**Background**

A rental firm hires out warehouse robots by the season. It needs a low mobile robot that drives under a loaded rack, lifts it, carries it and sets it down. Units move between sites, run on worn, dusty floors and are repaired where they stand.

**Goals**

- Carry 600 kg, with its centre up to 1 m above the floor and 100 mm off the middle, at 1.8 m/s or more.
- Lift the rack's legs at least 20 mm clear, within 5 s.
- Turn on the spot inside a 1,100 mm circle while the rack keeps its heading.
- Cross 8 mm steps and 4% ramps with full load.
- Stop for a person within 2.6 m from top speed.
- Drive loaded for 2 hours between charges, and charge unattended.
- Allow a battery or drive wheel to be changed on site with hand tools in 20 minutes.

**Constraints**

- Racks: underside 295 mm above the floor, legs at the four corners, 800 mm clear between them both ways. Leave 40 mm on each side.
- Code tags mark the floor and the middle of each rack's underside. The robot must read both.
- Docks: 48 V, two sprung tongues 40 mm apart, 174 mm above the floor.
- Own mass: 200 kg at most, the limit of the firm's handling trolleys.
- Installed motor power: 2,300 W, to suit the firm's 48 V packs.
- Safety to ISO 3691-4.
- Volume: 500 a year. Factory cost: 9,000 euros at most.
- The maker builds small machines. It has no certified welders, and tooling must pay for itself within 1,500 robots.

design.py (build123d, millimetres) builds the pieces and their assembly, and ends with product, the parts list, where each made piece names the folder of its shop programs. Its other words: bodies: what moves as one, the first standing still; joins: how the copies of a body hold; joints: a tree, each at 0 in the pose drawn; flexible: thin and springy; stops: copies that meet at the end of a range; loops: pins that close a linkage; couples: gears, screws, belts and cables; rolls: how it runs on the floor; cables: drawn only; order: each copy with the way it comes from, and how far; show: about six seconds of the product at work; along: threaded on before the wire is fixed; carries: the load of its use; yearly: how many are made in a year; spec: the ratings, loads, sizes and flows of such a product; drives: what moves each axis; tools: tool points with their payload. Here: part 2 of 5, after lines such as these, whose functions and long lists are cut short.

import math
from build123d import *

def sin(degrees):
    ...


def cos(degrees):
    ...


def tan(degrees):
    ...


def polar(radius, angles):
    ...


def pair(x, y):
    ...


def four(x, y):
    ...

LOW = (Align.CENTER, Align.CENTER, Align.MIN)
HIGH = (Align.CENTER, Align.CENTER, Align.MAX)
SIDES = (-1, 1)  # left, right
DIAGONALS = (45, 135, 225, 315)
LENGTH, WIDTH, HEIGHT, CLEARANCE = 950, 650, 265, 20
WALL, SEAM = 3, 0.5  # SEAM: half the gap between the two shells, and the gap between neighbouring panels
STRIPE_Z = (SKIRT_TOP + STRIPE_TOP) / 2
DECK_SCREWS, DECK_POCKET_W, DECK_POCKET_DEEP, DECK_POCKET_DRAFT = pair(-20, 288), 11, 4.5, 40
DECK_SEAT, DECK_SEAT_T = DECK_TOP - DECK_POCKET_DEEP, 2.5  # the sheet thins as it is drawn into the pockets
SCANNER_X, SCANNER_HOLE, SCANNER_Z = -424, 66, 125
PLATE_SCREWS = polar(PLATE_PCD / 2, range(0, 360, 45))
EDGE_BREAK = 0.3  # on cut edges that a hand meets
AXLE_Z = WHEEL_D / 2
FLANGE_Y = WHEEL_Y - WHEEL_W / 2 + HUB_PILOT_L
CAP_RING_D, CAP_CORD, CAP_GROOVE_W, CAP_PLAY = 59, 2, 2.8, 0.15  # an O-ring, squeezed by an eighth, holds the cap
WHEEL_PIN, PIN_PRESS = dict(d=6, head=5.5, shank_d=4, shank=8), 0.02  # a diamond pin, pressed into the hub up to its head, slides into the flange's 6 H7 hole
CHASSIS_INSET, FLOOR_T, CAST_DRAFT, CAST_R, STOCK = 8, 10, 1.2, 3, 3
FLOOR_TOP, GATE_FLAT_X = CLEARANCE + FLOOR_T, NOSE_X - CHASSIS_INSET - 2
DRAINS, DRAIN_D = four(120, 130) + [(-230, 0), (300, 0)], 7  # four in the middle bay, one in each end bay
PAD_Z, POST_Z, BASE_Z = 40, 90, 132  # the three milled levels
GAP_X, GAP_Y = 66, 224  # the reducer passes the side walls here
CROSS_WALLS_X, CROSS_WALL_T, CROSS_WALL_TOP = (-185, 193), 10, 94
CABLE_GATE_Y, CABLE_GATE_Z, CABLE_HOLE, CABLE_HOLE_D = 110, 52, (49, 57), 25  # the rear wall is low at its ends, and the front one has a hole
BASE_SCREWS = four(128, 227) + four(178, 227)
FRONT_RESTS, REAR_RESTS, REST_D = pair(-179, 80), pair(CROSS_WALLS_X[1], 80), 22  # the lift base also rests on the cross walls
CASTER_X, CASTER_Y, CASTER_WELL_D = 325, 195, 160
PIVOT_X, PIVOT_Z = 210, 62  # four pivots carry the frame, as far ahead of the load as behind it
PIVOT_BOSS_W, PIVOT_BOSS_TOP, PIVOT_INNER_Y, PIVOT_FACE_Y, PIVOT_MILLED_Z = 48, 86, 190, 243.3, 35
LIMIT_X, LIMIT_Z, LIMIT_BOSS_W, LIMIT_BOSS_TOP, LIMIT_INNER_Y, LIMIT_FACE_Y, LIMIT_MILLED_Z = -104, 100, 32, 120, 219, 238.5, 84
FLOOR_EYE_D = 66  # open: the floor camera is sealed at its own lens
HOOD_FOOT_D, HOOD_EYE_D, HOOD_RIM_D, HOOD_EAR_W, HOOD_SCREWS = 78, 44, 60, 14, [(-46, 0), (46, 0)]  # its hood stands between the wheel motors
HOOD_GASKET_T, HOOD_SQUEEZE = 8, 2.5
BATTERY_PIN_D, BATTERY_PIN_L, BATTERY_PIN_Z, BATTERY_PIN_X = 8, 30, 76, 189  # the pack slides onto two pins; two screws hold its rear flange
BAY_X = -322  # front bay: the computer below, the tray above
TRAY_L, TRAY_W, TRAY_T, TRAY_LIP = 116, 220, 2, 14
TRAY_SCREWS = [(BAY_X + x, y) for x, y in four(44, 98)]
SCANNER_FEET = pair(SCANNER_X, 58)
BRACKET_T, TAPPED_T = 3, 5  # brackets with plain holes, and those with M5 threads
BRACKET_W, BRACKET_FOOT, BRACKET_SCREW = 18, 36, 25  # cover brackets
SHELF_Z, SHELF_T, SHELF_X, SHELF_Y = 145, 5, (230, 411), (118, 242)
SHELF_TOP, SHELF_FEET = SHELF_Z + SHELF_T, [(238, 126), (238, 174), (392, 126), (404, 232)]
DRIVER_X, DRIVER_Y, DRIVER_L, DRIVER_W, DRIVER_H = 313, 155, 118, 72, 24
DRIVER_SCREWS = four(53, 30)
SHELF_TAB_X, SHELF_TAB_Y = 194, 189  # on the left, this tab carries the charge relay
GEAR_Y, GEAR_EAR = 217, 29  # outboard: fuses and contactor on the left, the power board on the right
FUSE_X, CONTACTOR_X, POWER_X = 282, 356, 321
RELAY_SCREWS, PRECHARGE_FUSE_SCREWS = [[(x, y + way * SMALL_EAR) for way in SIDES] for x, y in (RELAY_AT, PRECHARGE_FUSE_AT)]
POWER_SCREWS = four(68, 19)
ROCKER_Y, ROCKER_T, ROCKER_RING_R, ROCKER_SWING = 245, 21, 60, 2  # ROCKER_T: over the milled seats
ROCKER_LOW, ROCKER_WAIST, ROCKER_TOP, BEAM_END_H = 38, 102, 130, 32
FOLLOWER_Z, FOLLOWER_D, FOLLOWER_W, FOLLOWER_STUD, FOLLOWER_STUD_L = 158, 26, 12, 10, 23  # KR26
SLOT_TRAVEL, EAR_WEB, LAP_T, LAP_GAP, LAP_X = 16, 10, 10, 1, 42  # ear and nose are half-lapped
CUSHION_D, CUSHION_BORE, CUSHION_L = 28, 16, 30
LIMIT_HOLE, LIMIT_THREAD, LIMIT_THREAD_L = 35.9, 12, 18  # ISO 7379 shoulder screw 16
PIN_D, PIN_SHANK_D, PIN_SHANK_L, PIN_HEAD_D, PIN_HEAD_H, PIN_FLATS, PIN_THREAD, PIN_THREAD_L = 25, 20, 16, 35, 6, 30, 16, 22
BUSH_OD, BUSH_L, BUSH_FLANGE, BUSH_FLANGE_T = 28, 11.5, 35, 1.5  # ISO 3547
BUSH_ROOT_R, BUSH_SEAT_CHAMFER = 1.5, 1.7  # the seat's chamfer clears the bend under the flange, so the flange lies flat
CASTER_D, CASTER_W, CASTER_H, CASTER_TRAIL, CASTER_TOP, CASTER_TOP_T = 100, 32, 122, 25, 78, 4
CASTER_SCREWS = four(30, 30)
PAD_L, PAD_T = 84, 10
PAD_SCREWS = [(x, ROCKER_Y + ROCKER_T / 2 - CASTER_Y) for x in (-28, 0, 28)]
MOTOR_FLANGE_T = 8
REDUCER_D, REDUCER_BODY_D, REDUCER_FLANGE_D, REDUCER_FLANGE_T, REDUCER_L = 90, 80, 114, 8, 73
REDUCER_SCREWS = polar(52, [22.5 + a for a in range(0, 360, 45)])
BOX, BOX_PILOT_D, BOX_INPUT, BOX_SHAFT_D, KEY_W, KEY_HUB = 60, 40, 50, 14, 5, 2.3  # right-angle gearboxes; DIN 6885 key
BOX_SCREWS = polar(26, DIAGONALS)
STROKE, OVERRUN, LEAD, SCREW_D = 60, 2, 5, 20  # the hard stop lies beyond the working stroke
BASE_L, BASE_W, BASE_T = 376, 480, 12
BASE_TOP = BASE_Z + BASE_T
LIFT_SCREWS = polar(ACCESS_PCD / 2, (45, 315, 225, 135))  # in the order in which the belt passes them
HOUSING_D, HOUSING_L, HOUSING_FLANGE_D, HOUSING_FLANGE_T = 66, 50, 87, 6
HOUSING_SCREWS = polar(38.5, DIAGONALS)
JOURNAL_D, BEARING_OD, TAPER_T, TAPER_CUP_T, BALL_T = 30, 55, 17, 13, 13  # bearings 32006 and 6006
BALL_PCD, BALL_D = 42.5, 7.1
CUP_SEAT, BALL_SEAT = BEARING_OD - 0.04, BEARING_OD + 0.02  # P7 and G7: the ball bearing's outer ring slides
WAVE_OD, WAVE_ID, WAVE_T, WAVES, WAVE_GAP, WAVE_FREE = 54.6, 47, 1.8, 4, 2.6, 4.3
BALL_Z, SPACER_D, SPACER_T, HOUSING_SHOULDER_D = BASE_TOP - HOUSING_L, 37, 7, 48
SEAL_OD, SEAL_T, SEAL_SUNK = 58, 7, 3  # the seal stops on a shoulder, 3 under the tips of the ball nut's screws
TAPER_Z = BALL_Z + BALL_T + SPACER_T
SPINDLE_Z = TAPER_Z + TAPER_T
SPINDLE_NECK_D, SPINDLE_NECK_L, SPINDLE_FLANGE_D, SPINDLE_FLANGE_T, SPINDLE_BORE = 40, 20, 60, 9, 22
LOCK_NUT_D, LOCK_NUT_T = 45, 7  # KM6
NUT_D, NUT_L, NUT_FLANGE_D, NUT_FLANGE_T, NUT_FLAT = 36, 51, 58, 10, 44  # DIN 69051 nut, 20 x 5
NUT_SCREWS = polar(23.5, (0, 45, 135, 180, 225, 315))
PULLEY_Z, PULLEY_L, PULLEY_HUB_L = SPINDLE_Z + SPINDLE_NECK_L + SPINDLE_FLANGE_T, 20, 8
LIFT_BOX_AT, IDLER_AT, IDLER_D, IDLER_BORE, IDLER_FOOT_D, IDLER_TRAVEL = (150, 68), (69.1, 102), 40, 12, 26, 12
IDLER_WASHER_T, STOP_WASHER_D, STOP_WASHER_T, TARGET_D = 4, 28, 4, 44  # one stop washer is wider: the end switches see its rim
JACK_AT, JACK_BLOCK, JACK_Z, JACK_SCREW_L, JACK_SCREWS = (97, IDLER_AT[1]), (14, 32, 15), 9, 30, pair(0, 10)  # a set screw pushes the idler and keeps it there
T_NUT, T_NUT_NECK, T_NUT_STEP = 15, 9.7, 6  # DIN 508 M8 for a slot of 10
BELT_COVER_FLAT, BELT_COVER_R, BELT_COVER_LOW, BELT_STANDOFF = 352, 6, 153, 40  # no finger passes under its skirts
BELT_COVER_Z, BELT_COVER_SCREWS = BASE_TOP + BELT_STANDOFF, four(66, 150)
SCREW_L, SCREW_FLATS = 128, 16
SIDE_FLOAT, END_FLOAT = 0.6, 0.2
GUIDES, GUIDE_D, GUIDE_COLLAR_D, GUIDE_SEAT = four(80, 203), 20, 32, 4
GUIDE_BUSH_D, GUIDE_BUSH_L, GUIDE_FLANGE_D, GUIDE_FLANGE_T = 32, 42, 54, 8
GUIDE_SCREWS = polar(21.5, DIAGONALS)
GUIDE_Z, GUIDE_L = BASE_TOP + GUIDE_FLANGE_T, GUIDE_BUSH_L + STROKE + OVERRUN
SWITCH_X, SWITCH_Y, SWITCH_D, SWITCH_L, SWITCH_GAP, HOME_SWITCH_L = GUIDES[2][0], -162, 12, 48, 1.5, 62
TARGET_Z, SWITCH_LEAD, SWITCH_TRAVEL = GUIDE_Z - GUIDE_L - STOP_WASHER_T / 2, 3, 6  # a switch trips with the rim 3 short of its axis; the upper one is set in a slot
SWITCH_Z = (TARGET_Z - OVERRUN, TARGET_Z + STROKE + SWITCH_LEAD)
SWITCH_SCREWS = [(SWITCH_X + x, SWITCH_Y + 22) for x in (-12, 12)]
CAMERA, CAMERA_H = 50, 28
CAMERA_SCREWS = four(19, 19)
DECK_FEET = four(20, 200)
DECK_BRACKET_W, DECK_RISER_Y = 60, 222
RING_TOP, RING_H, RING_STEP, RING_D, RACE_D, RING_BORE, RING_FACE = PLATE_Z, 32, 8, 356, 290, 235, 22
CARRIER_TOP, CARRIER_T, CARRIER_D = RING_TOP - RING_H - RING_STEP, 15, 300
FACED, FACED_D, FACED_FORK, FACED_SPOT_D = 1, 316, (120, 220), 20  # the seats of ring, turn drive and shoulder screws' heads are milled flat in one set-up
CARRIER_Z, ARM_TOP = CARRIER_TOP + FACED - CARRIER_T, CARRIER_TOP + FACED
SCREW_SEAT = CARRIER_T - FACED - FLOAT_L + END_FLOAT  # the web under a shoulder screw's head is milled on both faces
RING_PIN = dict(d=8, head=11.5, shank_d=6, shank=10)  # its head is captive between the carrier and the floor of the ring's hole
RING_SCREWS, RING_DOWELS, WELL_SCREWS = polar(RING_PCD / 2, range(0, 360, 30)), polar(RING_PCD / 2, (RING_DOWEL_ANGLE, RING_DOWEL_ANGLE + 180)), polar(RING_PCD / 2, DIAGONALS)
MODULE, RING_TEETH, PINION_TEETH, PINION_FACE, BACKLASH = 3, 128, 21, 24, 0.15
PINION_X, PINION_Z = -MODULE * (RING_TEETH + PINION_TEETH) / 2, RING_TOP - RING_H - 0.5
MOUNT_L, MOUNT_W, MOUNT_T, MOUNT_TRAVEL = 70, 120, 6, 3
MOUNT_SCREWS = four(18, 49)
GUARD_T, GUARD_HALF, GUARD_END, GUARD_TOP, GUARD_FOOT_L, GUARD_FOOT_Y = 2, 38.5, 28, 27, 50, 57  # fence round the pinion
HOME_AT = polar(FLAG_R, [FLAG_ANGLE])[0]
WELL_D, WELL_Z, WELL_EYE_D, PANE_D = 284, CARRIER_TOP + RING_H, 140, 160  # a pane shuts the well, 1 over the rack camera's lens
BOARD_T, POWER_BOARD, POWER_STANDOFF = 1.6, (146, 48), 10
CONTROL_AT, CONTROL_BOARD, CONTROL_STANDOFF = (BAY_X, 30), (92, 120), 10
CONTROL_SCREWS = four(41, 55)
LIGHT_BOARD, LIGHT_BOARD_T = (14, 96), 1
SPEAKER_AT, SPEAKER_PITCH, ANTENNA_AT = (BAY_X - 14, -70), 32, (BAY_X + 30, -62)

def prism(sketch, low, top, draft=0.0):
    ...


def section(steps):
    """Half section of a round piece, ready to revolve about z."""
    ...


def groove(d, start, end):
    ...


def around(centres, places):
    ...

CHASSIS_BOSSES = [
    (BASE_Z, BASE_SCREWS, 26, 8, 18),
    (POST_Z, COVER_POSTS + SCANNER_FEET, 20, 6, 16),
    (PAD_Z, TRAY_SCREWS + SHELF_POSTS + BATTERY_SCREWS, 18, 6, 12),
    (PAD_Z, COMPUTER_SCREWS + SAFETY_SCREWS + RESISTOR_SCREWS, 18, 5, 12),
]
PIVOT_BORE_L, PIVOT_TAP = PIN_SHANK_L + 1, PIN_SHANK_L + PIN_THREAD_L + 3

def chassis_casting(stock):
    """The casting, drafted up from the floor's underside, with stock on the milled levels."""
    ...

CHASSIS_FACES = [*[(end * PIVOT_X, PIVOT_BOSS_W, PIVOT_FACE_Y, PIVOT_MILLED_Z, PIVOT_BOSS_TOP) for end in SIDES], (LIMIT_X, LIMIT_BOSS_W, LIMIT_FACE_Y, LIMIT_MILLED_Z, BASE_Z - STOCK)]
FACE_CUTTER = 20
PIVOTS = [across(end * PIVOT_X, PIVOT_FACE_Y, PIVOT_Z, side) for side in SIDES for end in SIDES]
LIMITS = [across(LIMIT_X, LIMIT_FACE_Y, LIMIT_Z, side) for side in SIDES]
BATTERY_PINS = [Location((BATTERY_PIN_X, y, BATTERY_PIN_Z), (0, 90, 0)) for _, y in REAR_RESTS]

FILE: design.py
def make_chassis():
    with BuildPart() as chassis:
        add(chassis_casting(0))
        for x, long, y, low, _ in CHASSIS_FACES:
            with BuildSketch(Plane.XY.offset(low)):
                with Locations(*pair(x, y + FACE_CUTTER / 2)):
                    SlotCenterToCenter(long, FACE_CUTTER)
            extrude(amount=BASE_Z, mode=Mode.SUBTRACT)
        with BuildSketch(Plane.XZ) as between_gates:  # the two gates are milled off, and the lower edges of the flats broken
            with Locations((0, CLEARANCE - 1)):
                Rectangle(2 * GATE_FLAT_X, HEIGHT, align=(Align.CENTER, Align.MIN))
            chamfer(between_gates.vertices().group_by(Axis.Y)[0], 1 + EDGE_BREAK)
        extrude(amount=WIDTH / 2, both=True, mode=Mode.INTERSECT)
        for d, places in ((DRAIN_D, DRAINS), (4, HOOD_SCREWS)):
            with Locations(*[Location((x, y, CLEARANCE), (180, 0, 0)) for x, y in places]):
                CounterSinkHole(d / 2, d / 2 + EDGE_BREAK, 2 * FLOOR_T, counter_sink_angle=90)
        add([Pos(x, y, level) * tapped_hole(thread, deep) for level, places, _, thread, deep in CHASSIS_BOSSES for x, y in places], mode=Mode.SUBTRACT)
        with Locations(*PIVOTS):
            add(blind_hole(PIN_SHANK_D, PIVOT_BORE_L, 118), mode=Mode.SUBTRACT)
            add(tapped_hole(PIN_THREAD, PIVOT_TAP), mode=Mode.SUBTRACT)
        with Locations(*LIMITS):
            Hole(LIMIT_THREAD / 2, LIMIT_FACE_Y - LIMIT_INNER_Y + 1)
        with Locations(*BATTERY_PINS):
            Hole(BATTERY_PIN_D / 2, REST_D)
        with Locations(Location((CROSS_WALLS_X[0], *CABLE_HOLE), (0, 90, 0))):
            Hole(CABLE_HOLE_D / 2, CROSS_WALL_T)
    return chassis.part


PITCH = {3: 0.5, 4: 0.7, 5: 0.8, 6: 1, 8: 1.25, 10: 1.5, 12: 1.75, 16: 2}


def drilled_depth(thread, deep):
    return deep + 3 * PITCH[thread]


def blind_hole(d, deep, point=140):
    """Down from z = 0, with the drill's point."""
    with BuildPart() as hole:
        revolve(section([(0, 0), (0, -deep - d / 2 / tan(point / 2)), (d, -deep), (d, 0)]), Axis.Z)
    return hole.part


def tapped_hole(thread, deep):
    """A blind tapped hole down from z = 0, with the drill's run-out."""
    with BuildPart() as hole:
        add(blind_hole(thread - PITCH[thread], drilled_depth(thread, deep)))
        Cylinder(thread / 2, deep, align=HIGH)
    return hole.part


# ======== Rockers
BEAM_END_Z, RING_CROWN = CASTER_H + PAD_T, AXLE_Z + ROCKER_RING_R
REDUCER_SEAT = REDUCER_D + 0.03
ROCKER_BORES = {-1: [((0, AXLE_Z), REDUCER_SEAT), ((-PIVOT_X, PIVOT_Z), BUSH_OD)], 1: [((PIVOT_X, PIVOT_Z), BUSH_OD)]}  # front, rear
ROCKER_LEAD_INS = {REDUCER_SEAT: 0.4, BUSH_OD: BUSH_SEAT_CHAMFER}
EAR_L, EAR_H = SLOT_TRAVEL + FOLLOWER_D + 2 * EAR_WEB, FOLLOWER_D + 2 * EAR_WEB
ROCKER_SKIN, ROCKER_SEAT_W = 0.5, 63  # a band is faced across the plate at the pivot, and at the reducer or the nose
ROCKER_SEATS = {-1: (-PIVOT_X, -30, 30), 1: (PIVOT_X, LAP_X - ROCKER_SEAT_W / 2)}
ROCKER_HOLDS, HOLD_D = {-1: [(-72, 80), (-254, 122)], 1: [(84, 140), (254, 122)]}, 7  # a rocker is screwed down here while it is bored


def caster_arm(end):
    """Corners of the arm from the pivot up to the caster's pad, along its lower edge and back along its upper one."""
    knee, tail, top = CASTER_X - PAD_L / 2, CASTER_X + PAD_L / 2, BEAM_END_Z + BEAM_END_H
    return [(end * x, z) for x, z in ((PIVOT_X - 24, ROCKER_LOW), (PIVOT_X + 24, ROCKER_LOW), (knee - 4, BEAM_END_Z), (tail, BEAM_END_Z), (tail, top), (knee - 14, top), (PIVOT_X + 6, ROCKER_WAIST))]


def follower_slot(under=0.0):
    with BuildSketch() as slot:
        with Locations((0, FOLLOWER_Z)):
            SlotCenterToCenter(SLOT_TRAVEL, FOLLOWER_D + 0.1 - under)
    return slot.sketch


def rocker_outline(under=0.0):
    """Seen from the side; bores and slot are cut under their size by under."""
    with BuildSketch() as outline:
        Polygon(*caster_arm(-1)[::-1], (0, AXLE_Z - 32), (0, ROCKER_TOP), (LIMIT_X - 20, ROCKER_TOP), align=None)
        fillet([v for v in outline.vertices() if v.X < 0 and v.Y != BEAM_END_Z], 10)
        with Locations((0, AXLE_Z)):
            Circle(ROCKER_RING_R)
            Rectangle(EAR_L, FOLLOWER_Z - AXLE_Z, align=(Align.CENTER, Align.MIN))
        with Locations((0, FOLLOWER_Z)):
            SlotOverall(EAR_L, EAR_H)
        add(follower_slot(under), mode=Mode.SUBTRACT)
        for at, d in [*[(at, d - under) for at, d in ROCKER_BORES[-1]], ((LIMIT_X, LIMIT_Z), LIMIT_HOLE - under)]:
            with Locations(at):
                Circle(d / 2, mode=Mode.SUBTRACT)
    return outline.sketch


def rear_rocker_outline(under=0.0):
    low, top = FOLLOWER_Z - FOLLOWER_D / 2, FOLLOWER_Z + FOLLOWER_D / 2
    with BuildSketch() as outline:
        Polygon(*caster_arm(1), (LAP_X + 28, top), (0, top), (0, low), (LAP_X + 8, low), align=None)
        fillet([v for v in outline.vertices() if v.X > 0 and v.Y != BEAM_END_Z], 10)
        with Locations((0, FOLLOWER_Z)):
            Circle(FOLLOWER_D / 2)
        with Locations((PIVOT_X, PIVOT_Z)):
            Circle((BUSH_OD - under) / 2, mode=Mode.SUBTRACT)
    return outline.sketch


def rocker_blank(outline, end):
    """What both rockers have; the inboard seats lie on z = 0."""
    with BuildPart() as blank:
        add(prism(outline, -ROCKER_SKIN, ROCKER_T + ROCKER_SKIN))
        with Locations(*[(x, 0, z) for x in ROCKER_SEATS[end] for z in (-ROCKER_SKIN, ROCKER_T + ROCKER_SKIN)]):
            Box(ROCKER_SEAT_W, 2 * HEIGHT, 2 * ROCKER_SKIN, mode=Mode.SUBTRACT)
        for _, d in ROCKER_BORES[end]:
            chamfer([e for e in blank.edges().filter_by(GeomType.CIRCLE) if e.is_closed and abs(2 * e.radius - d) < 0.001], ROCKER_LEAD_INS[d])
        with Locations(*ROCKER_HOLDS[end]):
            Hole(HOLD_D / 2)
        with Locations(*[Location((end * CASTER_X + x, BEAM_END_Z, ROCKER_T / 2), (90, 0, 0)) for x, _ in PAD_SCREWS]):
            add(tapped_hole(8, 18), mode=Mode.SUBTRACT)
    return blank.part


def make_rocker():
    with BuildPart() as rocker:
        add(rocker_blank(rocker_outline(), -1))
        with Locations(*around([(0, AXLE_Z)], REDUCER_SCREWS)):
            Hole(5 / 2)
        with Locations((0, RING_CROWN)):  # the ear keeps its outboard half
            Box(2 * EAR_L, 2 * EAR_H, ROCKER_T - LAP_T, align=(Align.CENTER, Align.MIN, Align.MIN), mode=Mode.SUBTRACT)
    return rocker.part


def make_rear_rocker():
    with BuildPart() as rocker:
        add(rocker_blank(rear_rocker_outline(), 1))
        with Locations((0, FOLLOWER_Z)):
            Hole(FOLLOWER_STUD / 2)
        with Locations((LAP_X, FOLLOWER_Z, ROCKER_T)):  # the nose keeps its inboard half
            Box(2 * LAP_X, EAR_H, LAP_T + LAP_GAP, align=(Align.MAX, Align.CENTER, Align.MAX), mode=Mode.SUBTRACT)
    return rocker.part


def make_rocker_mirrored():
    with BuildPart() as rocker:
        add(mirror(make_rocker(), about=Plane.XY.offset(ROCKER_T / 2), mode=Mode.PRIVATE))
    return rocker.part


def make_rear_rocker_mirrored():
    with BuildPart() as rocker:
        add(mirror(make_rear_rocker(), about=Plane.XY.offset(ROCKER_T / 2), mode=Mode.PRIVATE))
    return rocker.part


def caster_pad_outline():
    with BuildSketch() as outline:
        outer = ROCKER_Y + ROCKER_T + 2 - CASTER_Y
        with Locations((0, (outer - PAD_L / 2) / 2)):
            RectangleRounded(PAD_L, outer + PAD_L / 2, 6)
    return outline.sketch


def make_caster_pad():
    with BuildPart() as pad:
        extrude(caster_pad_outline(), PAD_T)
        with Locations(*CASTER_SCREWS):
            Hole(8 / 2)
        with Locations(*[Location((x, y, 0), (180, 0, 0)) for x, y in PAD_SCREWS]):
            CounterSinkHole(9 / 2, 18.4 / 2, counter_sink_angle=90)
    return pad.part


SHELF_GEAR = {-1: [(x + way * GEAR_EAR, GEAR_Y) for x in (FUSE_X, CONTACTOR_X) for way in SIDES], 1: around([(POWER_X, GEAR_Y)], POWER_SCREWS)}  # left, right
SHELF_TAPS = around([(DRIVER_X, DRIVER_Y)], DRIVER_SCREWS) + SHELF_GEAR[-1] + SHELF_GEAR[1] + RELAY_SCREWS + PRECHARGE_FUSE_SCREWS


def shelf_outline():
    with BuildSketch() as outline:
        (front, back), (inner, outer) = SHELF_X, SHELF_Y
        Polygon((front, inner), (back, inner), (back, outer), (SHELF_TAB_X, outer), (SHELF_TAB_X, SHELF_TAB_Y), (front, SHELF_TAB_Y), align=None)
        fillet(outline.vertices(), 10)
        with Locations(*SHELF_FEET):
            Circle(6.6 / 2, mode=Mode.SUBTRACT)
    return outline.sketch


def make_shelf():
    """Turned over, it serves the other side."""
    with BuildPart() as shelf:
        extrude(shelf_outline(), SHELF_T)
        with Locations(*SHELF_TAPS):
            Hole(4 / 2)
    return shelf.part


PIN_JOURNAL_L = ROCKER_Y + ROCKER_T + BUSH_FLANGE_T + 0.2 - PIVOT_FACE_Y
PIN_END, PIN_TOP = -PIN_SHANK_L - PIN_THREAD_L, PIN_JOURNAL_L + PIN_HEAD_H
PIN_RELIEF = (PIN_THREAD - 3, -PIN_SHANK_L - 4, -PIN_SHANK_L)  # diameter, from, to
PIN_STEPS = [(0, PIN_END), (PIN_THREAD, PIN_END, 1.5), (PIN_THREAD, -PIN_SHANK_L), (PIN_SHANK_D - 0.03, -PIN_SHANK_L, 0.8), (PIN_SHANK_D - 0.03, 0),
             (PIN_D - 0.05, 0, 0.5), (PIN_D - 0.05, PIN_JOURNAL_L), (PIN_HEAD_D, PIN_JOURNAL_L), (PIN_HEAD_D, PIN_TOP, 0.5), (0, PIN_TOP)]


def make_pivot_pin():
    with BuildPart() as pin:
        revolve(section(PIN_STEPS), Axis.Z)
        revolve(groove(*PIN_RELIEF), Axis.Z, mode=Mode.SUBTRACT)
        with Locations(*[(0, s * (PIN_FLATS + 10) / 2, PIN_TOP) for s in SIDES]):  # spanner flats
            Box(PIN_HEAD_D, 10, PIN_HEAD_H - 2, align=HIGH, mode=Mode.SUBTRACT)
    return pin.part


def make_limit_cushion():
    with BuildPart() as cushion:
        Cylinder(CUSHION_D / 2, CUSHION_L, align=LOW)
        Hole(CUSHION_BORE / 2)
    return cushion.part


# ======== Lift
BASE_WINDOWS = [((0, y), 76, 104) for y in (-118, 118)] + [((-118, 0), 96, 160), ((112, -30), 104, 84)]


def lift_base_outline(under=0.0):
    """All that the laser cuts; the bores are under their size by under."""
    with BuildSketch() as outline:
        Rectangle(BASE_L, BASE_W)
        with Locations(*REAR_RESTS):
            Rectangle(REST_D - 2, 2 * REST_D)
        with Locations(*pair(0, BASE_W / 2)):  # clear of the reducers' flanges
            Rectangle(2 * GAP_X - 12, BASE_W - 2 * GAP_Y - 4, mode=Mode.SUBTRACT)
        fillet(outline.vertices(), 6)
        for at, long, wide in BASE_WINDOWS:
            with Locations(at):
                RectangleRounded(long, wide, 18, mode=Mode.SUBTRACT)
        for places, d in BASE_BORES:
            with Locations(*places):
                Circle((d - under) / 2, mode=Mode.SUBTRACT)
        with Locations(IDLER_AT):  # the idler slides to tighten the belt; its nut can't turn in the slot
            SlotCenterToCenter(IDLER_TRAVEL + T_NUT, T_NUT_NECK + 0.5, mode=Mode.SUBTRACT)
    return outline.sketch


BASE_BORES = [(LIFT_SCREWS, HOUSING_D), (GUIDES, GUIDE_BUSH_D + 0.02), ([LIFT_BOX_AT], BOX_PILOT_D + 0.03)]
BASE_TAPS = {4: BELT_COVER_SCREWS, 5: around(LIFT_SCREWS, HOUSING_SCREWS) + around(GUIDES, GUIDE_SCREWS) + SWITCH_SCREWS, 6: DECK_FEET}
BASE_HOLES = {9: BASE_SCREWS, 5.5: around([LIFT_BOX_AT], BOX_SCREWS) + around([JACK_AT], JACK_SCREWS), 4.5: CAMERA_SCREWS}


def bore_mouths(part, bores):
    """Edges round the upper mouths of these bores."""
    return [e for e in part.edges().filter_by(GeomType.CIRCLE).group_by(Axis.Z)[-1] if e.is_closed and any(abs(2 * e.radius - d) < 0.001 for _, d in bores)]


def make_lift_base():
    with BuildPart() as base:
        extrude(lift_base_outline(), BASE_T)
        chamfer(bore_mouths(base.part, BASE_BORES), 0.4)
        for d, places in [*BASE_TAPS.items(), *BASE_HOLES.items()]:
            with Locations(*places):
                Hole(d / 2)
    return base.part


SEAL_SEAT, WAVE_SEAT = HOUSING_FLANGE_T - SEAL_SUNK - SEAL_T, BALL_T + WAVE_GAP - HOUSING_L
HOUSING_STEPS = [(BALL_SEAT, -HOUSING_L, 0.5), (HOUSING_D - 0.04, -HOUSING_L, 0.8), (HOUSING_D - 0.04, 0), (HOUSING_FLANGE_D, 0), (HOUSING_FLANGE_D, HOUSING_FLANGE_T, 0.5),
                 (SEAL_OD, HOUSING_FLANGE_T, 0.8), (SEAL_OD, SEAL_SEAT), (CUP_SEAT, SEAL_SEAT, 0.5), (CUP_SEAT, TAPER_Z - BASE_TOP),
                 (HOUSING_SHOULDER_D, TAPER_Z - BASE_TOP), (HOUSING_SHOULDER_D, WAVE_SEAT), (BALL_SEAT, WAVE_SEAT)]


def make_nut_housing():
    with BuildPart() as housing:
        revolve(section(HOUSING_STEPS), Axis.Z)
        with Locations(*HOUSING_SCREWS):
            Hole(5.5 / 2)
    return housing.part


SPINDLE_TOP, SPINDLE_SEAT = SPINDLE_NECK_L + SPINDLE_FLANGE_T, BALL_Z - SPINDLE_Z
SPINDLE_END, SPINDLE_FLOOR = SPINDLE_SEAT - LOCK_NUT_T - 2, SPINDLE_TOP + PULLEY_L + NUT_FLANGE_T - NUT_L - 1
SPINDLE_RELIEF, SHOULDER_RELIEF = (JOURNAL_D - 2.3, SPINDLE_SEAT - 1, SPINDLE_SEAT + 2), (JOURNAL_D - 0.6, -2, 0)
GROUND_JOURNAL = JOURNAL_D + 0.012  # k6


def spindle_steps(stock=0.0):
    d = GROUND_JOURNAL + 2 * stock
    return [(SPINDLE_BORE, SPINDLE_END), (JOURNAL_D, SPINDLE_END, 1.2), (JOURNAL_D, SPINDLE_SEAT), (d, SPINDLE_SEAT + 1), (d, 0), (SPINDLE_NECK_D, 0), (SPINDLE_NECK_D, SPINDLE_NECK_L),
            (SPINDLE_FLANGE_D, SPINDLE_NECK_L), (SPINDLE_FLANGE_D, SPINDLE_TOP, 0.5), (NUT_D + 0.03, SPINDLE_TOP, 0.5), (NUT_D + 0.03, SPINDLE_FLOOR), (SPINDLE_BORE, SPINDLE_FLOOR)]


def make_nut_spindle():
    with BuildPart() as spindle:
        revolve(section(spindle_steps()), Axis.Z)
        for relief in (SPINDLE_RELIEF, SHOULDER_RELIEF):
            revolve(groove(*relief), Axis.Z, mode=Mode.SUBTRACT)
        with Locations(*NUT_SCREWS):
            Hole(6 / 2)
    return spindle.part


SPACER_STEPS = [(JOURNAL_D + 0.2, 0), (SPACER_D, 0), (SPACER_D, SPACER_T), (JOURNAL_D + 0.2, SPACER_T)]


def make_bearing_spacer():
    """The lock nut draws both inner rings onto it. It is longer than the housing's shoulder by the room of the wave spring, which sets the bearings."""
    with BuildPart() as spacer:
        revolve(section(SPACER_STEPS), Axis.Z)
    return spacer.part


def make_jack_block():
    with BuildPart() as block:
        Box(*JACK_BLOCK, align=LOW)
        with Locations(*JACK_SCREWS):
            Hole(5 / 2)
        with Locations(Location((0, 0, JACK_Z), (0, 90, 0))):
            Hole(6 / 2)
    return block.part


def make_switch_target():
    with BuildPart() as target:
        Cylinder(TARGET_D / 2, STOP_WASHER_T, align=LOW)
        Hole(10.5 / 2)
    return target.part


IDLER_FOOT_L = PULLEY_Z - BASE_TOP
IDLER_TOP = IDLER_FOOT_L + PULLEY_L - 0.4
IDLER_STEPS = [(8.4, 0), (IDLER_FOOT_D, 0, 0.5), (IDLER_FOOT_D, IDLER_FOOT_L - 3, 0.5), (16, IDLER_FOOT_L - 3), (16, IDLER_FOOT_L), (IDLER_BORE - 0.02, IDLER_FOOT_L), (IDLER_BORE - 0.02, IDLER_TOP, 0.5), (8.4, IDLER_TOP)]


def make_idler_post():
    with BuildPart() as post:
        revolve(section(IDLER_STEPS), Axis.Z)
    return post.part


GUIDE_TOP, GUIDE_TAP = CARRIER_Z + GUIDE_SEAT - GUIDE_Z, 20
GUIDE_RELIEF = (GUIDE_D - 1, -2, 0)


def guide_steps(stock=0.0):
    d = GUIDE_D - 0.01 + 2 * stock
    return [(0, -GUIDE_L), (d, -GUIDE_L, 0.8 + stock), (d, 0), (GUIDE_COLLAR_D - 0.2, 0, 0.5), (GUIDE_COLLAR_D - 0.2, GUIDE_TOP, 0.8), (0, GUIDE_TOP)]


def make_guide_post():
    with BuildPart() as post:
        revolve(section(guide_steps()), Axis.Z)
        revolve(groove(*GUIDE_RELIEF), Axis.Z, mode=Mode.SUBTRACT)
        with Locations((0, 0, GUIDE_TOP), Location((0, 0, -GUIDE_L), (180, 0, 0))):
            add(tapped_hole(10, GUIDE_TAP), mode=Mode.SUBTRACT)
    return post.part


ARM_W, HOME_TAB_W, FORK_X = 48, 30, PINION_X + 12
CARRIER_HOLDS = polar(175, DIAGONALS)  # it is screwed down here while it is faced


def carrier_outline():
    with BuildSketch() as outline:
        Circle(CARRIER_D / 2)
        for x, y in LIFT_SCREWS + GUIDES:
            with Locations(Rot(0, 0, math.degrees(math.atan2(y, x))) * Pos(math.hypot(x, y) / 2, 0)):
                SlotCenterToCenter(math.hypot(x, y), ARM_W)
        with Locations((PINION_X - MOUNT_L / 2 + 2, 0)):  # fork for the turn drive
            Rectangle(CARRIER_D / 2, MOUNT_W, align=(Align.MIN, Align.CENTER))
        with Locations((PINION_X - BOX, 0)):
            RectangleRounded(3 * BOX + 2 * MOUNT_TRAVEL, BOX + 2 * MOUNT_TRAVEL, 4, mode=Mode.SUBTRACT)
        fillet([v for v in outline.vertices() if v.X < PINION_X], 5)
        SlotCenterPoint((HOME_AT[0], (HOME_AT[1] - MOUNT_W / 2) / 2), HOME_AT, HOME_TAB_W)
        fillet([v for v in outline.vertices() if abs(math.hypot(v.X, v.Y) - CARRIER_D / 2) < 0.01], 5)
        with BuildSketch(mode=Mode.SUBTRACT) as windows:  # four spokes carry the camera
            Circle(RING_BORE / 2 - 8)
            Circle(CAMERA - 8, mode=Mode.SUBTRACT)
            for turn in (45, 135):
                Rectangle(CARRIER_D, 20, rotation=turn, mode=Mode.SUBTRACT)
            fillet(windows.vertices(), 8)
    return outline.sketch


CARRIER_TAPS = {8: RING_SCREWS, 6: around([(PINION_X, 0)], MOUNT_SCREWS)}

CARRIER_REAMED = {8: RING_DOWELS[:1], RING_PIN["shank_d"] - PIN_PRESS: RING_DOWELS[1:]}
CARRIER_HOLES = {11: LIFT_SCREWS + GUIDES, 4.5: CAMERA_SCREWS, HOLD_D: CARRIER_HOLDS, SWITCH_D + 0.5: [HOME_AT]}


def screw_seat(play=0.0):
    """The ball screw's end has two flats, which keep it from turning."""
    with BuildSketch() as seat:
        SlotOverall(SCREW_D + 10, SCREW_FLATS + play)
    return seat.sketch


def make_carrier():
    with BuildPart() as carrier:
        extrude(carrier_outline(), CARRIER_T, dir=(0, 0, 1))
        for d, places in [*CARRIER_TAPS.items(), *CARRIER_REAMED.items(), *CARRIER_HOLES.items()]:
            with Locations(*places):
                Hole(d / 2)
        with BuildSketch():
            with Locations(*LIFT_SCREWS):
                add(screw_seat(SIDE_FLOAT))
        extrude(amount=SCREW_SEAT, mode=Mode.SUBTRACT)
        with Locations(*GUIDES):
            Hole(GUIDE_COLLAR_D / 2, GUIDE_SEAT)
        with BuildSketch(Plane.XY.offset(CARRIER_T)):
            Circle(FACED_D / 2)
            Rectangle(FACED_D, MOUNT_W + 20, align=(Align.MAX, Align.CENTER))
            with Locations((FORK_X, 0)):
                Rectangle(*FACED_FORK)
            with Locations(*LIFT_SCREWS):
                Circle(FACED_SPOT_D / 2)
        extrude(amount=-FACED, mode=Mode.SUBTRACT)
    return carrier.part


# ======== Turntable
def turn_mount_outline(under=0.0):
    with BuildSketch() as outline:
        RectangleRounded(MOUNT_L, MOUNT_W, 8)
        Circle((BOX_PILOT_D + 0.03 - under) / 2, mode=Mode.SUBTRACT)
        with Locations(*MOUNT_SCREWS):  # slots set the backlash
            SlotCenterToCenter(MOUNT_TRAVEL, 6.6, mode=Mode.SUBTRACT)
    return outline.sketch


def make_turn_mount():
    with BuildPart() as mount:
        extrude(turn_mount_outline(), MOUNT_T)
        with Locations(*[(x, y, MOUNT_T) for x, y in BOX_SCREWS]):
            CounterSinkHole(5.5 / 2, 11.4 / 2, counter_sink_angle=90)
    return mount.part


def gear_outline(teeth):
    """Involute teeth of 20 degrees, one of them on +x."""
    pitch_r = MODULE * teeth / 2
    base_r, root_r, tip_r = pitch_r * cos(20), pitch_r - 1.25 * MODULE, pitch_r + MODULE

    def half_tooth(r):
        pressure = math.degrees(math.acos(min(base_r / r, 1)))
        return 90 / teeth - math.degrees(BACKLASH / 2 / pitch_r - tan(20) + tan(pressure)) - 20 + pressure

    start_r = max(base_r, root_r)
    radii = [start_r + (tip_r - start_r) * k / 4 for k in range(5)]
    edges = []
    for middle in [360 * k / teeth for k in range(teeth)]:
        up, down = [[polar(r, [middle + way * half_tooth(r)])[0] for r in radii] for way in SIDES]
        foot, heel, toe = polar(root_r, [middle - half_tooth(start_r), middle + half_tooth(start_r), middle + 360 / teeth - half_tooth(start_r)])
        for flank, root in ((up, foot), (down, heel)):
            edges += [Edge.make_line(root, flank[0]), Edge.make_spline(flank)] if start_r > root_r else [Edge.make_three_point_arc(*flank[::2])]
        edges += [Edge.make_three_point_arc(up[-1], polar(tip_r, [middle])[0], down[-1]), Edge.make_three_point_arc(heel, polar(root_r, [middle + 180 / teeth])[0], toe)]
    return Face(Wire(edges))


def keyed_bore(d, key, deep):
    with BuildSketch() as bore:
        Circle(d / 2)
        Rectangle(d / 2 + deep, key, align=(Align.MIN, Align.CENTER))
    return bore.sketch


def pinion_steps(stock=0.0):
    tip_d, bore = MODULE * (PINION_TEETH + 2), BOX_SHAFT_D + 0.02 - 2 * stock
    return [(bore, 0, 0.5 + stock), (tip_d, 0, 0.5), (tip_d, PINION_FACE, 0.5), (bore, PINION_FACE, 0.5 + stock)]


def make_pinion():
    with BuildPart() as pinion:
        revolve(section(pinion_steps()), Axis.Z)
        with BuildSketch():
            Circle(MODULE * PINION_TEETH)
            add(gear_outline(PINION_TEETH), mode=Mode.SUBTRACT)
            add(keyed_bore(BOX_SHAFT_D - 1, KEY_W + 0.02, KEY_HUB + 0.5))
        extrude(amount=PINION_FACE, mode=Mode.SUBTRACT)
    return pinion.part


def make_well_cover():
    with BuildPart() as cover:
        Cylinder(WELL_D / 2, WALL, align=LOW)
        Hole(WELL_EYE_D / 2)
        with Locations(*WELL_SCREWS):
            Hole(4.5 / 2)
    return cover.part


def make_well_pane():
    with BuildPart() as pane:
        Cylinder(PANE_D / 2, WALL, align=LOW)
    return pane.part


# ======== Floor camera's hood
HOOD_H = BASE_Z - CAMERA_H - HOOD_GASKET_T + HOOD_SQUEEZE - FLOOR_TOP
HOOD_MOUTH_D = FLOOR_EYE_D + 2


def hood_hollow():
    with BuildPart() as hollow:
        Cone(HOOD_MOUTH_D / 2, HOOD_RIM_D / 2 - WALL, HOOD_H - WALL, align=LOW)
        fillet(hollow.edges().sort_by(Axis.Z)[-1], 1)
        Cylinder(HOOD_EYE_D / 2, HOOD_H, align=LOW)
    return hollow.part


def make_camera_hood():
    """A matt black funnel from the floor's opening up to the camera: it keeps belt dust out of the view, and the lens is wiped through it from below."""
    with BuildPart() as hood:
        with BuildSketch():
            Circle(HOOD_FOOT_D / 2)
            SlotCenterPoint((0, 0), HOOD_SCREWS[1], HOOD_EAR_W)
        extrude(amount=WALL)
        Cone(HOOD_MOUTH_D / 2 + WALL, HOOD_RIM_D / 2, HOOD_H, align=LOW)
        fillet(next(face for face in hood.faces() if face.inner_wires()).inner_wires()[0].edges(), 1)
        add(hood_hollow(), mode=Mode.SUBTRACT)
        with Locations(*[(x, y, WALL) for x, y in HOOD_SCREWS]):
            Hole(4.5 / 2, WALL)
    return hood.part


# ======== Bent brackets: each is a line of corners along the middle of the sheet
def bent(corners, t, wide, radius=None):
    """A strip in the XZ plane, centred on y = 0; radius: inside the bends, if it is not one thickness."""
    with BuildPart() as strip:
        with BuildSketch(Plane.XZ):
            with BuildLine():
                FilletPolyline(*corners, radius=(radius or t) + t / 2)
                offset(amount=t / 2, side=Side.BOTH, kind=Kind.INTERSECTION)
            make_face()
            for end, before in ((corners[0], corners[1]), (corners[-1], corners[-2])):  # square ends
                with Locations(Vector(end) + (Vector(end) - Vector(before)).normalized() * t):
                    Rectangle(2 * t, 2 * t, mode=Mode.SUBTRACT)
        extrude(amount=wide / 2, both=True)
    return strip.part


def hat(half_top, half_all, high, t):
    side = [(half_top, high - t / 2), (half_top, t / 2), (half_all, t / 2)]
    return [(-x, z) for x, z in side[::-1]] + side


def upright(x, z):
    return Location((x, 0, z), (0, 90, 0))


COVER_BRACKET = [(-BRACKET_FOOT, TAPPED_T / 2), (-TAPPED_T / 2, TAPPED_T / 2), (-TAPPED_T / 2, STRIPE_Z + 10 - POST_Z)]
DECK_RISE = DECK_SEAT - DECK_SEAT_T - BASE_TOP
DECK_BRACKET = [(DECK_FEET[1][1] - 10, TAPPED_T / 2), (DECK_RISER_Y, TAPPED_T / 2), (DECK_RISER_Y, DECK_RISE - TAPPED_T / 2), (DECK_SCREWS[1][1] + 8, DECK_RISE - TAPPED_T / 2)]
SWITCH_BRACKET = [(32, -BRACKET_T / 2), (BRACKET_T / 2, -BRACKET_T / 2), (BRACKET_T / 2, SWITCH_Z[0] - 10 - BASE_Z)]
SWITCH_BRACKET_W, SCANNER_BRACKET_W = 36, 48
SCANNER_BRACKET = hat(36, SCANNER_FEET[1][1] + 12, SCANNER_Z - POST_Z, BRACKET_T)
SCANNER_SCREWS = four(18, 17)
TRAY = [(s * (TRAY_L - TRAY_T) / 2, z) for s, z in ((-1, TRAY_LIP), (-1, TRAY_T / 2), (1, TRAY_T / 2), (1, TRAY_LIP))]
SPEAKER_SCREWS = around([SPEAKER_AT], pair(0, SPEAKER_PITCH))
STANDOFFS = around([CONTROL_AT], CONTROL_SCREWS)
TRAY_HOLES = {6.6: TRAY_SCREWS, 4.2: STANDOFFS, 5.4: SPEAKER_SCREWS}  # the last two take clinch standoffs and nuts


def make_cover_bracket():
    with BuildPart() as bracket:
        add(bent(COVER_BRACKET, TAPPED_T, BRACKET_W))
        with Locations((-BRACKET_SCREW, 0)):
            Hole(7 / 2)
        with Locations(upright(0, STRIPE_Z - POST_Z)):
            Hole(5 / 2, TAPPED_T)
    return bracket.part


def make_deck_bracket():
    with BuildPart() as bracket:
        add(bent(DECK_BRACKET, TAPPED_T, DECK_BRACKET_W))
        for (across_y, out), d in ((DECK_FEET[1], 6.6), (DECK_SCREWS[1], 5)):
            with Locations(*pair(out, across_y)):
                Hole(d / 2)
    return bracket.part


def make_switch_bracket():
    with BuildPart() as bracket:
        add(bent(SWITCH_BRACKET, BRACKET_T, SWITCH_BRACKET_W))
        with Locations(*[(y - SWITCH_Y, SWITCH_X - x) for x, y in SWITCH_SCREWS]):
            Hole(5.5 / 2, BRACKET_T)
        with BuildSketch(Plane.YZ):
            with Locations((0, SWITCH_Z[0] - BASE_Z)):
                Circle((SWITCH_D + 0.4) / 2)
            with Locations((0, SWITCH_Z[1] - BASE_Z)):
                SlotCenterToCenter(SWITCH_TRAVEL, SWITCH_D + 0.4, rotation=90)
        extrude(amount=BRACKET_T, mode=Mode.SUBTRACT)
    return bracket.part


def make_scanner_bracket():
    with BuildPart() as bracket:
        add(bent(SCANNER_BRACKET, BRACKET_T, SCANNER_BRACKET_W))
        with Locations(*[(y, 0) for _, y in SCANNER_FEET]):  # wide holes let the scanner be aimed
            Hole(7.5 / 2)
        with Locations(*SCANNER_SCREWS):
            Hole(4.5 / 2)
    return bracket.part


def make_tray():
    with BuildPart() as tray:
        add(bent(TRAY, TRAY_T, TRAY_W))
        for d, places in TRAY_HOLES.items():
            with Locations(*[(x - BAY_X, y) for x, y in places]):
                Hole(d / 2)
    return tray.part


GUARD_LOW = 2.5 * GUARD_T  # the fence begins above the bends of its feet
GUARD_FOOT = [(GUARD_HALF, GUARD_TOP), (GUARD_HALF, GUARD_T / 2), (GUARD_FOOT_Y, GUARD_T / 2)]


def make_pinion_guard():
    """A fence that is open toward the ring; its feet lie under the turn mount's screws."""
    fence = [(GUARD_END, -GUARD_HALF), (-GUARD_HALF, -GUARD_HALF), (-GUARD_HALF, GUARD_HALF), (GUARD_END, GUARD_HALF)]
    with BuildPart() as guard:
        with Locations(Location((0, 0, (GUARD_LOW + GUARD_TOP) / 2), (90, 0, 0))):
            add(bent(fence, GUARD_T, GUARD_TOP - GUARD_LOW))
        with Locations(*[Rot(0, 0, side * 90) for side in SIDES]):
            add(bent(GUARD_FOOT, GUARD_T, GUARD_FOOT_L))
        with Locations(*MOUNT_SCREWS):
            Hole(6.6 / 2, GUARD_T)
    return guard.part


def belt_cover_openings():
    with BuildSketch() as openings:
        with Locations(*LIFT_SCREWS):
            Circle(NUT_FLANGE_D / 2 + 1.5)
        with Locations(LIFT_BOX_AT):  # shaft end screw
            Circle(22 / 2)
        with Locations(IDLER_AT):  # the idler's bolt is reached with the cover on
            SlotCenterToCenter(IDLER_TRAVEL, 25)
        with Locations((-85, 6)):  # the rack camera's cable
            Circle(22 / 2)
        with Locations(*CAMERA_SCREWS):  # a key reaches the floor camera's screws
            Circle(9 / 2)
        with Locations(*BELT_COVER_SCREWS):
            Circle(4.5 / 2)
    return openings.sketch


def make_belt_cover():
    """Its underside lies on z = 0, and a skirt hangs from each of its four sides."""
    half, low = BELT_COVER_FLAT / 2 + BELT_COVER_R + WALL / 2, BELT_COVER_LOW - BELT_COVER_Z
    with BuildPart() as cover:
        with Locations(Rot(0, 0, 0), Rot(0, 0, 90)):
            add(bent([(-half, low), (-half, WALL / 2), (half, WALL / 2), (half, low)], WALL, BELT_COVER_FLAT, BELT_COVER_R))
        extrude(belt_cover_openings(), WALL, dir=(0, 0, 1), mode=Mode.SUBTRACT)
    return cover.part


# ======== Boards
def bare_board(size, t, holes=(), d=0.0):
    with BuildPart() as board:
        with BuildSketch():
            RectangleRounded(*size, 2)
            if holes:
                with Locations(*holes):
                    Circle(d / 2, mode=Mode.SUBTRACT)
        extrude(amount=t)
    return board.part


def make_power_board():
    return bare_board(POWER_BOARD, BOARD_T, POWER_SCREWS, 4.3)


def make_control_board():
    return bare_board(CONTROL_BOARD, BOARD_T, CONTROL_SCREWS, 3.2)


def make_light_board():
    return bare_board(LIGHT_BOARD, LIGHT_BOARD_T)


# ======== Bought: fasteners and bearings
CAP_HEAD = {4: 7, 5: 8.5, 6: 10, 8: 13, 10: 16}
BUTTON_HEAD = {3: (5.7, 1.65), 4: (7.6, 2.2), 5: (9.5, 2.75), 6: (10.5, 3.3)}
KEY_SIZE = {3: 3, 4: 3, 5: 4, 6: 5, 8: 6, 10: 8}


def make_round(steps):
    with BuildPart() as piece:
        revolve(section(steps), Axis.Z)
    return piece.part


def make_ring(bore, outside, low, top):
    return make_round([(bore, low), (outside, low), (outside, top), (bore, top)])


def make_screw(standard, d, length):
    if standard == "ISO4762":
        head, key = [(d, 0), (CAP_HEAD[d], 0), (CAP_HEAD[d], d, d / 10), (0, d)], KEY_SIZE[d]
    elif standard == "ISO10642":
        head, key = [(d, -0.62 * d), (2.24 * d, 0), (0, 0)], KEY_SIZE[d] - 1
    else:
        wide, high = BUTTON_HEAD[d]
        head, key = [(d, 0), (wide, 0), (wide, 0.15 * high), (0.9 * wide, 0.4 * high), (0.7 * wide, 0.75 * high), (0.45 * wide, high), (0, high)], KEY_SIZE[d] - 1
    with BuildPart() as screw:
        revolve(section([(0, -length), (d, -length, 0.5), *head]), Axis.Z)
        with BuildSketch(Plane.XY.offset(head[-1][1])):
            RegularPolygon(key / 2, 6, major_radius=False)
        extrude(amount=-0.4 * d, mode=Mode.SUBTRACT)
    return screw.part


def make_nut(d, flats, high, collar=0.0):
    with BuildPart() as nut:
        with BuildSketch():
            RegularPolygon(flats / 2, 6, major_radius=False)
        extrude(amount=high)
        if collar:  # holds the nylon insert
            with Locations((0, 0, high)):
                Cone(0.47 * flats, 0.4 * flats, collar, align=LOW)
        Hole(d / 2)
    return nut.part


STANDOFF = {4: (7, 8, 7), 6: (10, 10, 12)}  # thread: across flats, stud, depth of the tapped hole


def make_standoff(long, d=4):
    flats, stud, deep = STANDOFF[d]
    with BuildPart() as standoff:
        with BuildSketch():
            RegularPolygon(flats / 2, 6, major_radius=False)
        extrude(amount=long)
        Cylinder(d / 2, stud, align=HIGH)
        with Locations((0, 0, long)):
            Hole(d / 2, deep)
    return standoff.part


def make_dowel(d, long):
    return make_round([(0, 0), (d, 0, d / 10), (d, long, d / 10), (0, long)])


def make_diamond_pin(d, head, shank_d, shank):
    """The head stands on z = 0, and bears only on two lands, toward +y and -y."""
    with BuildPart() as pin:
        revolve(section([(0, -shank), (shank_d, -shank, d / 10), (shank_d, 0), (d - 0.02, 0), (d - 0.02, head, d / 10), (0, head)]), Axis.Z)
        with BuildSketch():
            Circle(d)
            Polygon((0.375 * d, 0), (0, 0.7 * d), (-0.375 * d, 0), (0, -0.7 * d), align=None, mode=Mode.SUBTRACT)
        extrude(amount=head, mode=Mode.SUBTRACT)
    return pin.part


def make_set_screw(d, long):
    with BuildPart() as screw:
        revolve(section([(0, -long), (d, -long, d / 10), (d, 0), (0, 0)]), Axis.Z)
        with BuildSketch():
            RegularPolygon(d / 4, 6, major_radius=False)
        extrude(amount=-0.6 * d, mode=Mode.SUBTRACT)
    return screw.part


def make_t_nut():
    """Its shoulders lie on z = 0."""
    with BuildPart() as nut:
        Box(T_NUT, T_NUT, T_NUT_STEP, align=HIGH)
        Box(T_NUT, T_NUT_NECK, T_NUT_STEP, align=LOW)
        Hole(8 / 2)
    return nut.part


SHOULDER_HEAD = {10: (16, 7), 16: (24, 11)}


def make_shoulder_screw(d, long, thread, thread_l):
    """The shoulder stands on z = 0."""
    (head_d, head_h), neck_d, neck_l = SHOULDER_HEAD[d], thread - 1.6 * PITCH[thread], d / 4
    with BuildPart() as screw:
        revolve(section([(0, -thread_l), (thread, -thread_l, 0.8), (thread, -neck_l), (neck_d, -neck_l), (neck_d, 0), (d, 0), (d, long), (head_d, long), (head_d, long + head_h, 0.8), (0, long + head_h)]), Axis.Z)
        with BuildSketch(Plane.XY.offset(long + head_h)):
            RegularPolygon(d / 4, 6, major_radius=False)
        extrude(amount=-0.6 * head_h, mode=Mode.SUBTRACT)
    return screw.part


FOLLOWER_CHEEK, FOLLOWER_RACE_D, NOSE_T = 0.6, 14, ROCKER_T - LAP_T - LAP_GAP


def make_follower_stud():
    """Its shoulder lies on z = 0."""
    inner, outer = FOLLOWER_CHEEK, FOLLOWER_CHEEK + FOLLOWER_W
    with BuildPart() as stud:
        revolve(section([(0, -FOLLOWER_STUD_L), (FOLLOWER_STUD, -FOLLOWER_STUD_L, 0.6), (FOLLOWER_STUD, 0), (17, 0), (17, inner), (FOLLOWER_RACE_D, inner), (FOLLOWER_RACE_D, outer),
                         (17, outer), (17, outer + FOLLOWER_CHEEK), (0, outer + FOLLOWER_CHEEK)]), Axis.Z)
        with BuildSketch(Plane.XY.offset(outer + FOLLOWER_CHEEK)):
            RegularPolygon(5 / 2, 6, major_radius=False)
        extrude(amount=-5, mode=Mode.SUBTRACT)
    return stud.part


def make_follower_roller():
    low, top = FOLLOWER_CHEEK + 0.05, FOLLOWER_CHEEK + FOLLOWER_W - 0.05
    return make_round([(FOLLOWER_RACE_D + 0.06, low), (FOLLOWER_D, low, 0.3), (FOLLOWER_D, top, 0.3), (FOLLOWER_RACE_D + 0.06, top)])


def make_shaft_seal():
    """Its lip points down, at the grease."""
    return make_round([(SEAL_OD, 0, 0.3), (SEAL_OD, SEAL_T), (SPINDLE_NECK_D + 2, SEAL_T), (SPINDLE_NECK_D + 2, 4), (SPINDLE_NECK_D, 2), (SPINDLE_NECK_D + 2, 1), (SPINDLE_NECK_D + 5, 1),
                       (SPINDLE_NECK_D + 5, SEAL_T - 2), (SEAL_OD - 4, SEAL_T - 2), (SEAL_OD - 4, 0)])


def make_wave_spring():
    """Three nested turns, at their working height."""
    rise = (WAVE_GAP - WAVE_T) / 2
    rims = [Edge.make_spline([(d / 2 * cos(a), d / 2 * sin(a), rise + rise * cos(WAVES * a)) for a in range(0, 360, 9)], periodic=True) for d in (WAVE_ID, WAVE_OD)]
    with BuildPart() as spring:
        extrude(Face.make_surface_from_curves(*rims), WAVE_T, dir=(0, 0, 1))
    return spring.part


def make_cap_ring():
    with BuildPart() as ring:
        Torus((CAP_RING_D + CAP_CORD) / 2, CAP_CORD / 2)
    return ring.part


def make_pivot_bush():
    low = BUSH_FLANGE_T - BUSH_L
    with BuildPart() as bush:
        revolve(section([(PIN_D, low), (BUSH_OD, low, 0.4), (BUSH_OD, 0), (BUSH_FLANGE, 0), (BUSH_FLANGE, BUSH_FLANGE_T), (PIN_D, BUSH_FLANGE_T, 0.8)]), Axis.Z)
        fillet(bush.edges().filter_by(GeomType.CIRCLE).filter_by_position(Axis.Z, 0, 0).sort_by(SortBy.RADIUS)[0], BUSH_ROOT_R)
    return bush.part


def make_taper_cup():
    return make_round([(44.1, 0), (BEARING_OD, 0, 0.6), (BEARING_OD, TAPER_CUP_T), (51.6, TAPER_CUP_T)])


def make_taper_cone():
    """Inner ring with its rollers and cage."""
    return make_round([(JOURNAL_D, 0), (37, 0), (37, 2), (45.2, 2), (51.5, TAPER_CUP_T), (48, TAPER_T - 2), (42, TAPER_T - 2), (42, TAPER_T), (JOURNAL_D, TAPER_T, 0.6)])


def make_ball_outer():
    """Outer ring with its seals and the row of balls, which carries the wave spring's force to the inner ring's groove."""
    with BuildPart() as ring:
        revolve(section([(38.3, 1), (47, 1), (47, 0), (BEARING_OD, 0, 0.6), (BEARING_OD, BALL_T, 0.6), (47, BALL_T), (47, BALL_T - 1), (38.3, BALL_T - 1)]), Axis.Z)
        with Locations((0, 0, BALL_T / 2)):
            Torus(BALL_PCD / 2, BALL_D / 2)
    return ring.part


def make_ball_inner():
    with BuildPart() as ring:
        add(make_ring(JOURNAL_D, 38.2, 0, BALL_T))
        with Locations((0, 0, BALL_T / 2)):
            Torus(BALL_PCD / 2, BALL_D / 2 + 0.03, mode=Mode.SUBTRACT)
    return ring.part


def make_shaft_nut():
    with BuildPart() as nut:
        revolve(section([(JOURNAL_D, 0), (LOCK_NUT_D, 0), (LOCK_NUT_D, LOCK_NUT_T - 2), (38, LOCK_NUT_T), (JOURNAL_D, LOCK_NUT_T)]), Axis.Z)
        with PolarLocations(LOCK_NUT_D / 2, 4):
            Box(4, 5, LOCK_NUT_T, align=LOW, mode=Mode.SUBTRACT)
    return nut.part


def make_guide_bush():
    low = GUIDE_FLANGE_T - GUIDE_BUSH_L
    with BuildPart() as bush:
        revolve(section([(GUIDE_D + 0.03, low, 0.5), (GUIDE_BUSH_D, low, 0.5), (GUIDE_BUSH_D, 0), (GUIDE_FLANGE_D, 0), (GUIDE_FLANGE_D, GUIDE_FLANGE_T), (GUIDE_D + 0.03, GUIDE_FLANGE_T, 0.5)]), Axis.Z)
        with Locations(*[(x, y, GUIDE_FLANGE_T) for x, y in GUIDE_SCREWS]):
            CounterBoreHole(5.5 / 2, 9 / 2, GUIDE_SINK)
    return bush.part


GUIDE_SINK, RING_SINK = 5, 9
RING_BALL_D, RING_BALL_Z = 14, (RING_H + RING_STEP) / 2  # the row of balls is drawn as one ring, with the inner race


def make_ring_inner():
    with BuildPart() as ring:
        revolve(section([(RING_BORE, 0, 1), (RACE_D, 0, 1), (RACE_D, RING_H, 1), (RING_BORE, RING_H, 1)]), Axis.Z)
        with Locations((0, 0, RING_BALL_Z)):
            Torus(RACE_D / 2, RING_BALL_D / 2)
        with Locations((0, 0, RING_H)):
            with Locations(*RING_SCREWS):
                CounterBoreHole(9 / 2, 14.5 / 2, RING_SINK)
            with Locations(*WELL_SCREWS):
                Hole(4 / 2, 12)
        with Locations(*RING_DOWELS):
            Hole(8.05 / 2, 12)
    return ring.part


def make_ring_outer():
    with BuildPart() as ring:
        extrude(gear_outline(RING_TEETH), RING_FACE, dir=(0, 0, 1))
        Cylinder(RING_D / 2, RING_H, align=LOW)
        Hole((RACE_D + 0.1) / 2)
        with Locations((0, 0, RING_BALL_Z - RING_STEP)):
            Torus(RACE_D / 2, (RING_BALL_D + 0.06) / 2, mode=Mode.SUBTRACT)
        with Locations(*[(x, y, RING_H) for x, y in PLATE_SCREWS]):
            Hole(8 / 2, 24)
    return ring.part


# ======== Bought: servo motors, each drawn with its shaft along +z and the outlets of its flying leads toward +x
BRAKE_L, ENCODER_L, SOCKET_H, SPIGOT_H, OUTLET = 26, 22, 10, 3, 14


def motor_holes(motor):
    return polar(motor["pcd"] / 2, DIAGONALS)


def motor_section(motor, relief=True):
    with BuildSketch() as outline:
        RectangleRounded(motor["size"], motor["size"], 4)
        if relief:  # a driver passes along the corners
            with PolarLocations(motor["pcd"] / 2 + 10, 4, 45):
                SlotCenterToCenter(20, 2 * motor["screw"] + 1, mode=Mode.SUBTRACT)
    return outline.sketch


def outlets(motor):
    """Feet of the power lead's outlet and of the encoder lead's; a safety encoder has a second one opposite."""
    half, level = motor["size"] / 2, ENCODER_L / 2 - motor["length"]
    second = [Location((-half, motor["aside"], level), (0, 0, 180))] if motor["safety"] else []
    return [Pos(half, 0, ENCODER_L + BRAKE_L / 2 - motor["length"]), Pos(half, motor["aside"], level), *second]


def make_motor_stator(motor):
    long = motor["length"] - BRAKE_L - ENCODER_L
    with BuildPart() as stator:
        extrude(motor_section(motor), long, dir=(0, 0, -1))
        extrude(motor_section(motor, False), MOTOR_FLANGE_T, dir=(0, 0, -1))
        Cylinder(motor["spigot"] / 2, SPIGOT_H, align=LOW)
        Hole((motor["shaft"] + 0.1) / 2)
        with Locations((0, 0, -long / 2)):
            Cylinder(motor["size"] / 4 + 0.5, long - 2 * MOTOR_FLANGE_T, mode=Mode.SUBTRACT)
        with Locations(*motor_holes(motor)):
            Hole((motor["screw"] + 0.5) / 2)
    return stator.part


def make_motor_rotor(motor):
    long, d = motor["length"] - BRAKE_L - ENCODER_L, motor["shaft"]
    with BuildPart() as rotor:
        revolve(section([(0, -long - BRAKE_L), (d, -long - BRAKE_L), (d, motor["shaft_l"], 0.5), (0, motor["shaft_l"])]), Axis.Z)
        with Locations((0, 0, -long / 2)):
            Cylinder(motor["size"] / 4, long - 2 * MOTOR_FLANGE_T - 0.2)
        with BuildSketch(Plane.YZ):  # key
            with Locations((0, motor["shaft_l"] - 10)):
                SlotOverall(16, motor["key"], rotation=90)
        extrude(amount=d / 2 + 2)
    return rotor.part


def make_motor_brake(motor):
    with BuildPart() as brake:
        add(prism(motor_section(motor), ENCODER_L - motor["length"], ENCODER_L + BRAKE_L - motor["length"]))
        Hole((motor["shaft"] + 0.1) / 2)
        with Locations(outlets(motor)[0] * upright(0, 0)):
            Box(OUTLET, OUTLET, SOCKET_H, align=LOW)
    return brake.part


def make_motor_encoder(motor):
    with BuildPart() as encoder:
        add(prism(motor_section(motor), -motor["length"], ENCODER_L - motor["length"]))
        with Locations((0, 0, ENCODER_L - motor["length"])):
            Hole(motor["size"] / 4, 12)
        with Locations(*[foot * upright(0, 0) for foot in outlets(motor)[1:]]):
            Box(OUTLET, OUTLET, SOCKET_H, align=LOW)
    return encoder.part


# ======== Bought: reducers; the input is drawn in its motor's place
ADAPTER_TAP, INPUT_BEARING_Z = 16, 14
OUTPUT_FACE, OUTPUT_ROOT = FLANGE_Y - ROCKER_Y, 10


def input_d(motor):
    return motor["shaft"] + 10


def input_room(motor, reach):
    """Spigot recess, the input's bore and the tapped holes of a motor adapter."""
    with BuildPart() as room:
        Cylinder((motor["spigot"] + 0.04) / 2, SPIGOT_H + 1, align=LOW)
        Cylinder((input_d(motor) + 0.1) / 2, reach, align=LOW)
        with Locations((0, 0, INPUT_BEARING_Z)):
            Cylinder((input_d(motor) + 8.1) / 2, 8.1)
        with Locations(*motor_holes(motor)):
            Cylinder(motor["screw"] / 2, ADAPTER_TAP, align=LOW)
    return room.part
